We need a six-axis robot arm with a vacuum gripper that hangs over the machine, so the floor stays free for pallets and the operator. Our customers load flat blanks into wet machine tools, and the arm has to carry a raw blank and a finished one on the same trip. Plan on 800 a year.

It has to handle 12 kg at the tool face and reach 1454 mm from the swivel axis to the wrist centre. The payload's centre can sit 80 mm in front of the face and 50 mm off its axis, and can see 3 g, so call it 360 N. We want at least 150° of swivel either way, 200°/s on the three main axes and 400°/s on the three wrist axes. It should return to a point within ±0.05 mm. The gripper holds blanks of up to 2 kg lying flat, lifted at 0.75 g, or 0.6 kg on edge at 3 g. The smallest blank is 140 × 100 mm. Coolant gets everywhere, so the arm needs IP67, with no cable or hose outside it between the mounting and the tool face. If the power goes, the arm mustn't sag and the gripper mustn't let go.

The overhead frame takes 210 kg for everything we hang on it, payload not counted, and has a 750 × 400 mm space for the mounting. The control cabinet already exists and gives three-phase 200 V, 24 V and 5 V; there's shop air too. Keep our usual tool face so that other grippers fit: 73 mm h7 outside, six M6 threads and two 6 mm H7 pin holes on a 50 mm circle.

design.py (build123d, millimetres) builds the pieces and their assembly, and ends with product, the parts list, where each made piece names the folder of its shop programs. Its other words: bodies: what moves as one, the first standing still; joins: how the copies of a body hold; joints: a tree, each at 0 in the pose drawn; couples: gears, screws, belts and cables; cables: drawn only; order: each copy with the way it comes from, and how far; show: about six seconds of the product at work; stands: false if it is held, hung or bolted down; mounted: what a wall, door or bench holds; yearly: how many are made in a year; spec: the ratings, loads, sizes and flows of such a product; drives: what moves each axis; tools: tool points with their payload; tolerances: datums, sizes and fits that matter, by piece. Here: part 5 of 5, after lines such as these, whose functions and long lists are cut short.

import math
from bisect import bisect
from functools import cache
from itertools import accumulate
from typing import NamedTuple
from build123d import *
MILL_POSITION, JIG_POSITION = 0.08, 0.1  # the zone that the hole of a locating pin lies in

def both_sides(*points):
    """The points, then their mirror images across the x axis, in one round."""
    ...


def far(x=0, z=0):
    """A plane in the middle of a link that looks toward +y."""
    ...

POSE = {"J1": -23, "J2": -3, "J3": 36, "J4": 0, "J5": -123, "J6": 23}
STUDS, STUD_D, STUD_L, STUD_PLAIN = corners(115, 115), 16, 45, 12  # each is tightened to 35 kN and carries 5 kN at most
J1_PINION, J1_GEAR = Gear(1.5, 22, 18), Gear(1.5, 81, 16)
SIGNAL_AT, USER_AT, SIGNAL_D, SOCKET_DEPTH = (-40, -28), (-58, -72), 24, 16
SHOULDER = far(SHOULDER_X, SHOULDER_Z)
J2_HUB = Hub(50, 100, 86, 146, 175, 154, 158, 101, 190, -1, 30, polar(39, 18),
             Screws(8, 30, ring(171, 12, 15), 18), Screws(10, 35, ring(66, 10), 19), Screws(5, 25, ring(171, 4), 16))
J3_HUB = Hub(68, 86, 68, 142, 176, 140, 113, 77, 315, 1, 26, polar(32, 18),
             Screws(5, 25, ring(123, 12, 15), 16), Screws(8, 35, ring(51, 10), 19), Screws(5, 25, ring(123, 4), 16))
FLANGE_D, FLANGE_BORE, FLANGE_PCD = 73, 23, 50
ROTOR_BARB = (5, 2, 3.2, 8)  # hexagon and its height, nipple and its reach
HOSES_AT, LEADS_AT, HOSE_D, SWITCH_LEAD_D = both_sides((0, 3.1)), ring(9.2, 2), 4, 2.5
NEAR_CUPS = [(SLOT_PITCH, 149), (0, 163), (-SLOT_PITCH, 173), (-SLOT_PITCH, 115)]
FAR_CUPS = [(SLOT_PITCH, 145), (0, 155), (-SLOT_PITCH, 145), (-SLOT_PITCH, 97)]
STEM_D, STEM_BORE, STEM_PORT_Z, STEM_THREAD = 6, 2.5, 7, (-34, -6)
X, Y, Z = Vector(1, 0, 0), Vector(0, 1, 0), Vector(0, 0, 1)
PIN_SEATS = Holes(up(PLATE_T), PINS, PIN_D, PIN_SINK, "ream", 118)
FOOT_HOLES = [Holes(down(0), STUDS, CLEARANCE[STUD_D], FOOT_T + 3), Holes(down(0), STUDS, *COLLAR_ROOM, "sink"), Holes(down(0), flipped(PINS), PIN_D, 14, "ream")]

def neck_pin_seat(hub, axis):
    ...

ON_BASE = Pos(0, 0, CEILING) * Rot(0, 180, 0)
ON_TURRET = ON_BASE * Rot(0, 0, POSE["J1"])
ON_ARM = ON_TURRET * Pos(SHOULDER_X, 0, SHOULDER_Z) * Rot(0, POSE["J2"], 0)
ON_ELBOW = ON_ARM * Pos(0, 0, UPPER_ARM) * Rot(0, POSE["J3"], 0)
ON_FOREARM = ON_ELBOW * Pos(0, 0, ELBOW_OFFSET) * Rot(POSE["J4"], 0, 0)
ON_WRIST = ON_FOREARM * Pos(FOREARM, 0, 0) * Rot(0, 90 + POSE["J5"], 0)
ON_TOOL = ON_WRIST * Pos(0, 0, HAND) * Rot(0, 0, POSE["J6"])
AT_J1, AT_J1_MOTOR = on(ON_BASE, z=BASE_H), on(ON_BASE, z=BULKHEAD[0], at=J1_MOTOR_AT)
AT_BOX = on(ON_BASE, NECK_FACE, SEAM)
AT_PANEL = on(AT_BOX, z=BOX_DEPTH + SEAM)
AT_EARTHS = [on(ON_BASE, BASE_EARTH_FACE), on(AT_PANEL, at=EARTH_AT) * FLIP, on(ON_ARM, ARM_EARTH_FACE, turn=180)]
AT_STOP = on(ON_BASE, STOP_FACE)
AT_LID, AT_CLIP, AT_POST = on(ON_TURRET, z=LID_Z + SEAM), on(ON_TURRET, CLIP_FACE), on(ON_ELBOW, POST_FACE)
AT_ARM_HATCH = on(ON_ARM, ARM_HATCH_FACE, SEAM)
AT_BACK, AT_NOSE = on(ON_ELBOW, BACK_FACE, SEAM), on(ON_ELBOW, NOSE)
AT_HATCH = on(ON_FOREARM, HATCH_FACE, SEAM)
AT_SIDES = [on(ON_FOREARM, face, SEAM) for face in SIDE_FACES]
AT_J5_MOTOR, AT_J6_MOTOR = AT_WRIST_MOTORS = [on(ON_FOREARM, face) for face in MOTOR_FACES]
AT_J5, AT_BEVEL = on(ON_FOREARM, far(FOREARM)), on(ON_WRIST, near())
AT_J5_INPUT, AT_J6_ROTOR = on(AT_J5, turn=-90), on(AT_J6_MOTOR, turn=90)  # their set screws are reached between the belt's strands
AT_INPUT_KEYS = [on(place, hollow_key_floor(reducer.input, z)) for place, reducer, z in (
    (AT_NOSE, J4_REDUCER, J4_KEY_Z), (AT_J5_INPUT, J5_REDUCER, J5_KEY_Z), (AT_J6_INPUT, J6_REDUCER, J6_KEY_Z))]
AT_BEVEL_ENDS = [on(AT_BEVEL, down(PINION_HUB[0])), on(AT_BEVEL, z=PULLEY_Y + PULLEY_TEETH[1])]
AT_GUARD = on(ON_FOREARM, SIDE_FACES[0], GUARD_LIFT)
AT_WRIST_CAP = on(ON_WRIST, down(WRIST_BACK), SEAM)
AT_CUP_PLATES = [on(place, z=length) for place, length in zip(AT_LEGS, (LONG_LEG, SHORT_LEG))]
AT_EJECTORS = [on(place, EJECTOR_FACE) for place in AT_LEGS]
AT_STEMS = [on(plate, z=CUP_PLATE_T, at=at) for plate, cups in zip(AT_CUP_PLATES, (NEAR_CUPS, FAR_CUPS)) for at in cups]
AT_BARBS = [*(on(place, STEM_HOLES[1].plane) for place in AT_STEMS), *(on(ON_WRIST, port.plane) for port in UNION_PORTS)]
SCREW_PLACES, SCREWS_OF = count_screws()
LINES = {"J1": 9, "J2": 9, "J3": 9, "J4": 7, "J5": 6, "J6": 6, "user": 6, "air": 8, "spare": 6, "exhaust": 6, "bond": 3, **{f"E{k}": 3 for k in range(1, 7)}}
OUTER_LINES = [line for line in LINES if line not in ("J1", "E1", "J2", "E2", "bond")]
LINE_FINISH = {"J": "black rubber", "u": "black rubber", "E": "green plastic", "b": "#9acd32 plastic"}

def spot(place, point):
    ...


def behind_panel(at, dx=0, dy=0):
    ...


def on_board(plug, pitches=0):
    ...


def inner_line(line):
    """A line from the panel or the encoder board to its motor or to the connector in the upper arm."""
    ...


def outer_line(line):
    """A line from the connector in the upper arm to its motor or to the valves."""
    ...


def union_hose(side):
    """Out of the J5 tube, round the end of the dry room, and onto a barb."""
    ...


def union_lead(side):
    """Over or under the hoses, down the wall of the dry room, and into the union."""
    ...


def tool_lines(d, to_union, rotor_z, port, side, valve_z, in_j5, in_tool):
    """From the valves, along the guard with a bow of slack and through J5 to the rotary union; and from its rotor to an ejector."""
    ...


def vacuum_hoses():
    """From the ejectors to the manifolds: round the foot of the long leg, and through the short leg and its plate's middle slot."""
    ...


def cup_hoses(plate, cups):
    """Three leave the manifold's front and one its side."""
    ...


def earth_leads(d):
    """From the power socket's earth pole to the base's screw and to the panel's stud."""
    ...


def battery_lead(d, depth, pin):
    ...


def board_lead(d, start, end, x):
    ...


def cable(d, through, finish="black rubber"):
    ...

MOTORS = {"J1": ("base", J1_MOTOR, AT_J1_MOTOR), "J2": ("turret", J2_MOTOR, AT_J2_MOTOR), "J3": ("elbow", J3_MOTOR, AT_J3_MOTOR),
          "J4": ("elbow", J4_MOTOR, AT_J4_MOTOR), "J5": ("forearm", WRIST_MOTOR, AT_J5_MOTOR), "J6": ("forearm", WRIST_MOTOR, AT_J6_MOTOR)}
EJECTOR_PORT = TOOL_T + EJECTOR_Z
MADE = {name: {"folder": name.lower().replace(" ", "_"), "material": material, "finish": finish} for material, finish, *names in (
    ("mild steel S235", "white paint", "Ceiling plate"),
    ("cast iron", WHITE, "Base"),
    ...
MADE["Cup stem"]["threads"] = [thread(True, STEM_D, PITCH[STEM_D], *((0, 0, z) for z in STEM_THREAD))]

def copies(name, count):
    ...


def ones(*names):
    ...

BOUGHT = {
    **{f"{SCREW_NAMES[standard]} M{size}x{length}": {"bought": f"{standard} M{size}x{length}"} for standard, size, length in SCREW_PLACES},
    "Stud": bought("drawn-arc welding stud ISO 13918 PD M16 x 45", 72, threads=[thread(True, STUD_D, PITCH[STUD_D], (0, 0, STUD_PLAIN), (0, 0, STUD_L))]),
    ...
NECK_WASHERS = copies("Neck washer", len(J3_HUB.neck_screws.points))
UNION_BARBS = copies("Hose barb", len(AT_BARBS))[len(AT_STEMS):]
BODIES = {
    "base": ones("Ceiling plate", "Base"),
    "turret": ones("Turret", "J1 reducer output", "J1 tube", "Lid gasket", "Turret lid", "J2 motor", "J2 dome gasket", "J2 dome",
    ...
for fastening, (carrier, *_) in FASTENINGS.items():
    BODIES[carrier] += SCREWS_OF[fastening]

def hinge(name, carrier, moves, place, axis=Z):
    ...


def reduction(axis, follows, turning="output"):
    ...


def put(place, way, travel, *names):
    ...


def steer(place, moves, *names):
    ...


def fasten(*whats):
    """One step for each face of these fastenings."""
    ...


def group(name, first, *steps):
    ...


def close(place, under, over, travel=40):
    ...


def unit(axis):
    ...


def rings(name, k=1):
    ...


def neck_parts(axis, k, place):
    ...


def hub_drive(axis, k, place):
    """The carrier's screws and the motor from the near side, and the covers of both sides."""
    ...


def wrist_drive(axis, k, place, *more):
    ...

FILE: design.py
def tied(*names):
    return {"put": ones(*names), "in_place": "tied"}


# Both halves of the harness go into the bare upper arm. Each loop is laid by hand against its liner while the hub is open at both ends,
# and the reducer's sleeve then enters it. The tail is drawn through the slot as the neck slides into the sleeve, and threaded on
# before its contacts go into their housings and its ties are closed. The J1 motor goes in through the foot; all grease plugs are outside.
# The rotary union gets its hoses at the bench. It goes in and comes out under the wrist cap, and the grease bath stays shut.
# The arm is built upright on a bench, and hung on the plate last
ORDER = [
    {"put": ["Ceiling plate-1"]}, put(ON_BASE, Z, 20, *copies("Stud", 4), "Base pin", "Base diamond pin"),
    group("J1 reducer", unit("J1"), put(ON_BASE, -Z, 20, "J1 gear"), *fasten("J1 gear")),
    group("J1 drive", ["J1 motor", "J1 motor shaft"], put(ON_BASE, Z, 50, "J1 pinion"), *fasten("J1 pinion")),
    group("foot", ["Base"], put(ON_BASE, Z, 70, "J1 shaft seal", "J1 face seal"), put(ON_BASE, Z, 70, "@J1 reducer"),
          put(ON_BASE, -Z, 230, "@J1 drive"), put(ON_BASE, -Z, 200, "Earth lug-1", "Foot seal"), *fasten("J1 case", "J1 motor", "J1 plugs", "J1 grease", "earth"),
          put(ON_BASE, -Z, 200, *copies("Harness bracket", 2)), *fasten("brackets"), tied(*copies("Base tie", 3))),
    put(ON_BASE, Z, 60, "@foot"),

    *(steer(ON_BASE, [(0, 0, 30), (0, y, 0)], name) for kind in ("Stud washer", "Stud nut") for name, (_, y) in zip(copies(kind, 4), STUDS)),
    group("turret", ["Turret"], put(ON_BASE, -Z, 70, "J1 wear ring", "J1 O-ring")),
    put(ON_BASE, Z, 80, "@turret"), *fasten("turret", "turret plugs"), put(ON_BASE, Z, 200, "J1 tube"), put(AT_CLIP, Z, 60, "Harness clip"), *fasten("clip"),
    group("stop", ["Stop block"], put(ON_BASE, Z, 70, "Stop pin"), *fasten("stop pin"), put(ON_BASE, Z, 40, "Stop buffer")),
    put(AT_STOP, Z, 40, "@stop"), *fasten("stop"),
    neck_parts("J2", 1, ON_TURRET),
    *(group(f"{axis} gearing", unit(axis), put(ON_ARM, -Y, 130, *rings("Input bearing", k)), put(ON_ARM, -Y, 130, f"{axis} neck sleeve"))
      for k, axis in ((1, "J2"), (2, "J3"))),
    group("arm", ["Upper arm"], put(ON_ARM, -Y, 80, "J2 face seal", "J3 face seal", "J2 hub liner", "J3 hub liner", *copies("Harness clamp", 2), "Earth lug-3"),
          put(ON_ARM, -Y, 80, "Harness socket", "Harness plug"), *fasten("clamps", "connector", "arm plugs", "arm earth"),
          put(ON_ARM, Y, 170, "@J2 gearing"), put(ON_ARM, Y, 170, "@J3 gearing"), *fasten("J2 case", "J3 case")),
    put(ON_ARM, Y, 140, "@arm"), *hub_drive("J2", 1, ON_TURRET),
    group("elbow", ["Elbow housing"], neck_parts("J3", 2, ON_ELBOW)),
    put(ON_ELBOW, -Y, 130, "@elbow"), put(ON_ELBOW, -Y, 240, *NECK_WASHERS), *hub_drive("J3", 2, ON_ELBOW),
    group("J4 output", ["J4 hub"], put(AT_NOSE, -Z, 50, "J4 tube", "Seal sleeve"), put(AT_NOSE, Z, 20, "Harness grommet")),
    group("J4 gearing", unit("J4"), put(AT_INPUT_KEYS[0], Z, 50, "Input key-1"), put(AT_NOSE, -Z, 30, "J4 pulley"), *fasten("J4 pulley"),
          put(AT_NOSE, -Z, 90, "J4 housing"), *fasten("J4 case"), put(AT_NOSE, Z, 30, *rings("J4 bearing"))),
    group("J4 sealing", ["J4 bearing cap"], put(AT_NOSE, Z, 20, "J4 shaft seal")),
    put(AT_NOSE, Z, 70, "@J4 gearing"), *fasten("J4 housing"), *close(AT_NOSE, "J4 O-ring", "@J4 sealing"), *fasten("J4 cap"),
    put(AT_NOSE, Z, 100, "@J4 output"), *fasten("J4 hub"),
    group("J4 drive", ["J4 motor", "J4 motor shaft"], *close(AT_NOSE, "J4 motor plate", "J4 motor pulley"), *fasten("J4 motor", "J4 motor pulley")),
    *(steer(ON_ELBOW, [(-60, 0, 0), (-55, 0, 18), (-215, 0, 14)], name) for name in ("J4 belt-1", "@J4 drive")), *fasten("J4 plate"),
    put(AT_POST, Z, 90, "Harness post"), tied("Harness tie"),
    put(ON_FOREARM, X, 30, "Forearm O-ring"), put(ON_FOREARM, X, 30, "Forearm"), *fasten("forearm"),
    group("J5 gearing", unit("J5"), put(AT_INPUT_KEYS[1], Z, 40, "Input key-2")),
    put(ON_FOREARM, X, 140, "Wrist housing"), put(AT_J5, Z, 50, "@J5 gearing"), *fasten("J5 case", "wrist"),
    group("dry room", ["Union housing"], put(ON_WRIST, Z, 70, "Union O-ring", "J6 shaft seal")), put(ON_WRIST, -Z, 90, "@dry room"), *fasten("union housing"),
    group("hose way", ["J5 tube"], put(AT_J5, -Z, 15, "Tube O-ring-1")), put(AT_J5, Z, 70, "@hose way"),
    group("J6 gearing", unit("J6"), put(AT_INPUT_KEYS[2], Z, 40, "Input key-3"), put(ON_WRIST, -Z, 30, "Bevel gear"), *fasten("bevel gear")),
    put(ON_WRIST, Z, 70, "@J6 gearing"), *fasten("J6 case"),
    group("cartridge", ["Bevel cartridge"], put(AT_BEVEL, -Z, 20, *rings("Bevel bearing")), put(AT_BEVEL, Z, 20, "Bevel spacer"),
          put(AT_BEVEL, Z, 20, *rings("Bevel bearing", 2)), put(AT_BEVEL, -Z, 20, "Bevel shaft seal"), put(AT_BEVEL, -Z, 50, "Bevel shaft"),
          put(AT_BEVEL, X, 40, *copies("Bevel key", 2)), *close(AT_BEVEL_ENDS[0], "Bevel pinion", "End washer-1"), *fasten("bevel pinion")),
    put(AT_BEVEL, Z, 60, "@cartridge"), *fasten("cartridge"),
    group("bush", ["Fork bush"], put(AT_BEVEL, -Z, 30, *rings("Fork bearing")), put(AT_BEVEL, -Z, 20, "Fork shaft seal")),
    put(AT_BEVEL, Z, 40, "@bush"), *fasten("fork bush"), *close(AT_BEVEL, "Large pulley-2", "End washer-2"), *fasten("bevel shaft", "bevel pulley"),
    *wrist_drive("J5", 1, AT_J5_MOTOR, put(AT_J5_MOTOR, Z, 30, "Small pulley-1"), *fasten("J5 motor pulley")), *wrist_drive("J6", 2, AT_J6_MOTOR),
    *close(AT_J5_MOTOR, "J5 belt", "J5 pulley"), *close(AT_J6_MOTOR, "J6 belt", "Large pulley"),
    *(steer(place, [(0, -30, 0), (0, 0, 40)], *SCREWS_OF[what]) for place, what in ((AT_J5_INPUT, "J5 pulley"), (AT_J6_ROTOR, "J6 motor pulley"))),
    *fasten("motor plates"),
    put(AT_GUARD, Z, 30, *copies("Guard post", 2)), put(AT_GUARD, Z, 20, "Hose guard"), *fasten("guard"), tied(*copies("Hose tie", 2)),
    group("flange", ["Tool flange"], put(ON_TOOL, -Z, 20, "J6 tube"), put(ON_TOOL, -Z, 90, "Tube O-ring-2")),
    put(ON_TOOL, Z, 100, "@flange"), *fasten("flange"),
    group("union", ["Rotary union", "Rotary union rotor"], *(put(place, Z, 10, barb) for place, barb in zip(AT_BARBS[len(AT_STEMS):], UNION_BARBS))),
    put(ON_WRIST, -Z, 90, "@union"), *fasten("union"), put(ON_TOOL, Z, 20, "Hose seal"),
    group("valves", ["Forearm hatch"], put(AT_HATCH, -Z, 20, "Valve block"), put(AT_HATCH, Z, 10, *copies("Sealing washer", 2)), *fasten("valves")),
    group("battery", ["Panel cover-1"], put(AT_PANEL, -Z, 20, "Backup battery")),
    group("panel", ["Panel"], put(AT_PANEL, Z, 30, *copies("Standoff", 4), "Power socket", *copies("Signal socket", 2), "Air union 8", *copies("Air union 6", 2)),
          put(AT_PANEL, -Z, 30, *copies("Signal socket nut", 2), *copies("Union nut", 3), "Encoder board"), *fasten("board", "power socket"),
          put(AT_PANEL, -Z, 30, *copies("Power socket nut", 4)),
          put(AT_PANEL, Z, 20, "Earth stud"), *close(AT_EARTHS[1], "Earth lug-2", "Earth nut")),
    *close(AT_BOX, "Box gasket", "Connector box"), *fasten("box"), *close(AT_PANEL, "Panel gasket", "@panel"),
    *close(AT_PANEL, "Panel cover gasket-1", "@battery"), *close(AT_PANEL, "Panel cover gasket-2", "Panel cover-2"),
    *close(AT_LID, "Lid gasket", "Turret lid"), *close(AT_ARM_HATCH, "Arm hatch gasket", "Arm hatch"), *close(AT_BACK, "Elbow gasket", "Elbow cover"),
    *close(AT_HATCH, "Forearm hatch gasket", "@valves", 70), *close(AT_WRIST_CAP, "Wrist gasket", "Wrist cap"),
    *close(AT_SIDES[0], "Side gasket-1", "J5 belt cover"), *close(AT_SIDES[1], "Side gasket-2", "J6 belt cover"),
    *fasten("panel", "panel covers", "lid", "arm hatch", "elbow cover", "forearm hatch", "wrist cap", "side covers", "test plug", "wrist grease"),
    *(group(name.lower(), [name], put(place, Z, 20, ejector), step)
      for name, place, ejector, step in zip(("Long leg", "Short leg"), AT_EJECTORS, copies("Ejector", 2), fasten("ejectors"))),
    group("gripper", ["Tool plate"], *close(ON_TOOL, "@long leg", "@short leg"), *fasten("legs"),
          put(ON_TOOL, Z, 20, *copies("Cup plate", 2)), put(ON_TOOL, Z, 20, *copies("Vacuum manifold", 2)), *fasten("cup plates", "manifolds"),
          put(ON_TOOL, Z, 40, *copies("Cup stem", 8)), put(ON_TOOL, -Z, 30, *copies("Stem washer", 8)), put(ON_TOOL, -Z, 30, *copies("Stem nut", 8)),
          put(ON_TOOL, Y, 6, *copies("Hose barb", 8)[:4]), put(ON_TOOL, -Y, 6, *copies("Hose barb", 8)[4:]), put(ON_TOOL, Z, 15, *copies("Suction cup", 8))),
    put(ON_TOOL, Z, 15, *copies("Tool pin", 2)), put(ON_TOOL, Z, 20, "@gripper"), *fasten("tool"),
]

product = {
    "name": "Ceiling-mounted six-axis robot arm with vacuum gripper",
    "yearly": 800,
    "pieces": {**MADE, **BOUGHT},
    "bodies": BODIES,
    "joins": [
        *([stud, "Ceiling plate-1", "weld"] for stud in copies("Stud", 4)),
        ["Backup battery-1", "Panel cover-1", "glue"],
        ["Harness tie-1", "Harness post-1", "tie"], *([tie, "Hose guard-1", "tie"] for tie in copies("Hose tie", 2)),
        *([tie, f"Harness bracket-{k}", "tie"] for tie, k in zip(copies("Base tie", 3), (1, 1, 2))),
        *([lining, "Upper arm-1", "glue"] for lining in ones("J2 hub liner", "J3 hub liner", "J2 face seal", "J3 face seal")),
        *([*ones(f"{axis} wear ring", housing), "glue"] for axis, housing in (("J1", "Turret"), ("J2", "Turret"), ("J3", "Elbow housing"))),
        *([*ones(f"{axis} neck sleeve", f"{axis} reducer output"), "glue"] for axis in ("J2", "J3")),
        *([*pair, "snap"] for pair in zip(copies("Suction cup", 8), copies("Cup stem", 8))),
        *([*ones(*pair), "press"] for pair in (
            ("Base pin", "Ceiling plate"), ("Base diamond pin", "Ceiling plate"), *((pin, "Tool flange") for pin in copies("Tool pin", 2)),
            *((post, "Panel") for post in copies("Standoff", 4)), ("Earth stud", "Panel"), ("Seal sleeve", "J4 hub"), ("Harness grommet", "J4 tube"),
            ("J1 shaft seal", "Base"), ("J1 face seal", "Base"), ("J1 tube", "Turret"), ("J4 shaft seal", "J4 bearing cap"),
            ("Input seal-1", "Turret"), ("Input bearing inner-1", "J2 reducer input"),
            ("Input seal-2", "Elbow housing"), ("Input bearing inner-2", "J3 reducer input"),
            ("Neck pin-1", "Turret"), ("Neck pin-2", "Elbow housing"), ("Stop buffer", "Stop pin"),
            ("J4 bearing inner", "J4 hub"), ("J4 bearing outer", "J4 housing"),
            ("J4 tube", "J4 hub"), ("J5 tube", "J5 reducer output"), ("J6 tube", "Tool flange"), ("Hose seal", "Tool flange"),
            ("J6 shaft seal", "Union housing"), ("Fork shaft seal", "Fork bush"), ("Fork bearing inner", "Bevel cartridge"), ("Bevel shaft seal", "Bevel cartridge"),
            *((outer, "Bevel cartridge") for outer in copies("Bevel bearing outer", 2)),
            *((inner, "Bevel shaft") for inner in copies("Bevel bearing inner", 2))))],
    "joints": [
        hinge("J1", "base", "turret", AT_J1), hinge("J2", "turret", "upper arm", ON_ARM, Y), hinge("J3", "upper arm", "elbow", ON_ELBOW, Y),
        hinge("J4", "elbow", "forearm", AT_NOSE), hinge("J5", "forearm", "wrist", ON_WRIST, Y), hinge("J6", "wrist", "tool", ON_TOOL),
        *(hinge(name, carrier, name, place) for name, carrier, place in (
            ("J1 input", "base", AT_J1), ("J4 input", "elbow", AT_NOSE), ("J5 input", "forearm", AT_J5), ("J6 input", "wrist", ON_WRIST),
            ("bevel shaft", "wrist", AT_BEVEL), *((f"{axis} rotor", link, place) for axis, (link, _, place) in MOTORS.items())))],
    "couples": [
        reduction("J1", "J1 input"), reduction("J2", "J2 rotor", "case"), reduction("J3", "J3 rotor"),
        reduction("J4", "J4 input"), reduction("J5", "J5 input"), reduction("J6", "J6 input"),
        {"follows": "J1 rotor", "drive": "J1 input", "ratio": -J1_GEAR.teeth / J1_PINION.teeth, "between": ones("J1 pinion", "J1 gear")},
        {"follows": "J4 rotor", "drive": "J4 input", "between": ones("J4 motor pulley", "J4 pulley"), "belt": "J4 belt-1"},
        {"follows": "bevel shaft", "drive": "J6 input", "ratio": -1, "between": ones("Bevel pinion", "Bevel gear")},
        {"follows": "J5 rotor", "drive": "J5 input", "between": ones("Small pulley-1", "J5 pulley"), "belt": "J5 belt-1"},
        # The J6 motor also makes J5's turn
        {"follows": "J6 rotor", "drive": "bevel shaft", "between": copies("Large pulley", 2), "belt": "J6 belt-1"}],
    # Each rating is the lesser of the reducer's and of motor torque x ratio x 0.75. At these speeds the motors make 4600 to 6200 rpm.
    "drives": [
        {"joint": "J1", "by": ones("J1 motor", "J1 motor shaft"), "rated": 430, "peak": 1225, "speed": 260, "brake": True},
        {"joint": "J2", "by": ones("J2 motor", "J2 motor shaft"), "rated": 580, "peak": 1500, "speed": 230, "brake": True},
        {"joint": "J3", "by": ones("J3 motor", "J3 motor shaft"), "rated": 245, "peak": 612, "speed": 260, "brake": True},
        {"joint": "J4", "by": ones("J4 motor", "J4 motor shaft"), "rated": 51, "peak": 127, "speed": 470, "brake": True},
        {"joint": "J5", "by": ["Wrist motor-1", "Wrist motor shaft-1"], "rated": 33, "peak": 73, "speed": 470, "brake": True},
        {"joint": "J6", "by": ["Wrist motor-2", "Wrist motor shaft-2"], "rated": 21, "peak": 44, "speed": 740, "brake": True, "with": "J5"}],
    "tools": [{"on": "Tool flange-1", "at": list(ON_TOOL.position), "payload_kg": 12}],
    # Supply rails, all from the cabinet, whose stop circuit cuts the first two, so that the brakes fall in:
    #   200 V three-phase, one amplifier a motor, by the power socket. Limits at peak torque: J1 23 A, J2 29 A, J3 14 A, J4 6 A, J5 and J6 3 A.
    #   24 V 3.4 A, one fused brake output a motor, by the power socket.
    #   5 V 0.6 A and the encoder bus, by the first signal socket and the encoder board; 3.6 V 0.2 mA from the battery, by the board.
    #   24 V 0.3 A, fused, for two valves and two vacuum switches, on the cabinet's inputs and outputs, by the second signal socket and the user line.
    #   Air at 0.49 MPa at most, by the 8 mm union; the valves' exhaust and a capped spare tube by the 6 mm unions.
    # A valve stays as it is without power, so a stop drops nothing. When it shuts, its ejector's pulse blows the part off.
    # The lines J1 to J6 each hold one motor's phases, earth and brake pair; E1 to E6 its encoder's supply, bus and battery pairs.
    # In the power socket J1 and J2 have the 40 A poles, the brakes share their return, and the earths meet on the frame. The bond line earths the upper arm.
    # The encoders read the battery itself and warn at 3.1 V; it lasts 18000 hours with the cabinet off.
    # The battery's two leads end in a plug at the pack, and are long enough to draw it out on its cover.
    # E1 to E6 are spliced behind one plug on the board
    "cables": [
        *(cable(LINES[line], way(line), LINE_FINISH.get(line[0], "blue plastic"))
          for way, lines in ((inner_line, LINES), (outer_line, OUTER_LINES)) for line in lines),
        cable(4, board_lead(4, behind_panel(SIGNAL_AT), on_board("controller"), -164), "green plastic"),
        cable(1.2, battery_lead(1.2, 28, -0.5), "red plastic"), cable(1.2, battery_lead(1.2, 25, 0.5), "black plastic"),
        *(cable(3.5, lead, LINE_FINISH["b"]) for lead in earth_leads(3.5)),
        *(cable(HOSE_D, way, "blue plastic") for row in zip((1, -1), (-20, -26), both_sides((2, 2.1)), HOSES_AT)
          for way in tool_lines(HOSE_D, union_hose, ROTOR_BARB[3], EJECTOR_PORT, *row)),
        *(cable(SWITCH_LEAD_D, way) for row in zip((1, -1), (-15, -32), both_sides((0, 5.4)), LEADS_AT)
          for way in tool_lines(SWITCH_LEAD_D, union_lead, 0, EJECTOR_PORT + 10, *row)),
        *(cable(6, hose, "clear") for hose in vacuum_hoses()),
        *(cable(4, hose, "clear") for plate, cups in zip(AT_CUP_PLATES, (NEAR_CUPS, FAR_CUPS)) for hose in cup_hoses(plate, cups))],
    "order": ORDER,
    "tolerances": {name: {"features": [{"at": list(holes.plane.from_local_coords((*p, -holes.depth / 2))), "size": "H7", "position": zone}
                                       for p in holes.points]}
                   for name, holes, zone in (("Ceiling plate", PIN_SEATS, JIG_POSITION), ("Base", FOOT_HOLES[-1], MILL_POSITION),
                                             ("Turret", neck_pin_seat(J2_HUB, SHOULDER), MILL_POSITION),
                                             ("Elbow housing", neck_pin_seat(J3_HUB, far()), MILL_POSITION))},
    "show": [{"move": {"J2": 20, "J3": -15}, "seconds": 0.6},
             {"move": {"J2": 44, "J3": -64, "J5": 20}, "seconds": 1},
             {"move": {"J2": 54, "J3": -62, "J5": 8}, "seconds": 0.6},
             {"move": {"J1": 120, "J2": 66, "J3": -90, "J5": 24, "J6": -180}, "seconds": 1.4},
             {"move": {"J2": 62, "J3": -95, "J5": 33}, "seconds": 0.5},
             {"move": {"J1": -55, "J2": 52, "J3": -52, "J4": 90, "J5": 70, "J6": 0}, "seconds": 1.5},
             {"move": {"J1": -15, "J2": 20, "J3": -15, "J4": 0, "J5": 0}, "seconds": 0.8},
             {"move": dict.fromkeys(POSE, 0), "seconds": 0.5}],
    "stands": False,
    "mounted": ["Ceiling plate-1"],
    "spec": {"grams": 183000,
             "loads": [{"on": "Tool flange-1", "newtons": 360}, *({"on": plate, "newtons": 75} for plate in copies("Cup plate", 2))],  # payload at 3 g; a blank, twice over
             "volts": 200, "ip": 67, "mates": [["Tool flange-1", f"PCD {FLANGE_PCD}"]],
             "flows": [{"of": "air", "bar": 0.8, "bore": 1.5, "in": list(spot(AT_STEMS[0], (0, 0, 19))), "out": list(spot(AT_STEMS[0], (0, -14, STEM_PORT_Z)))}]},
}
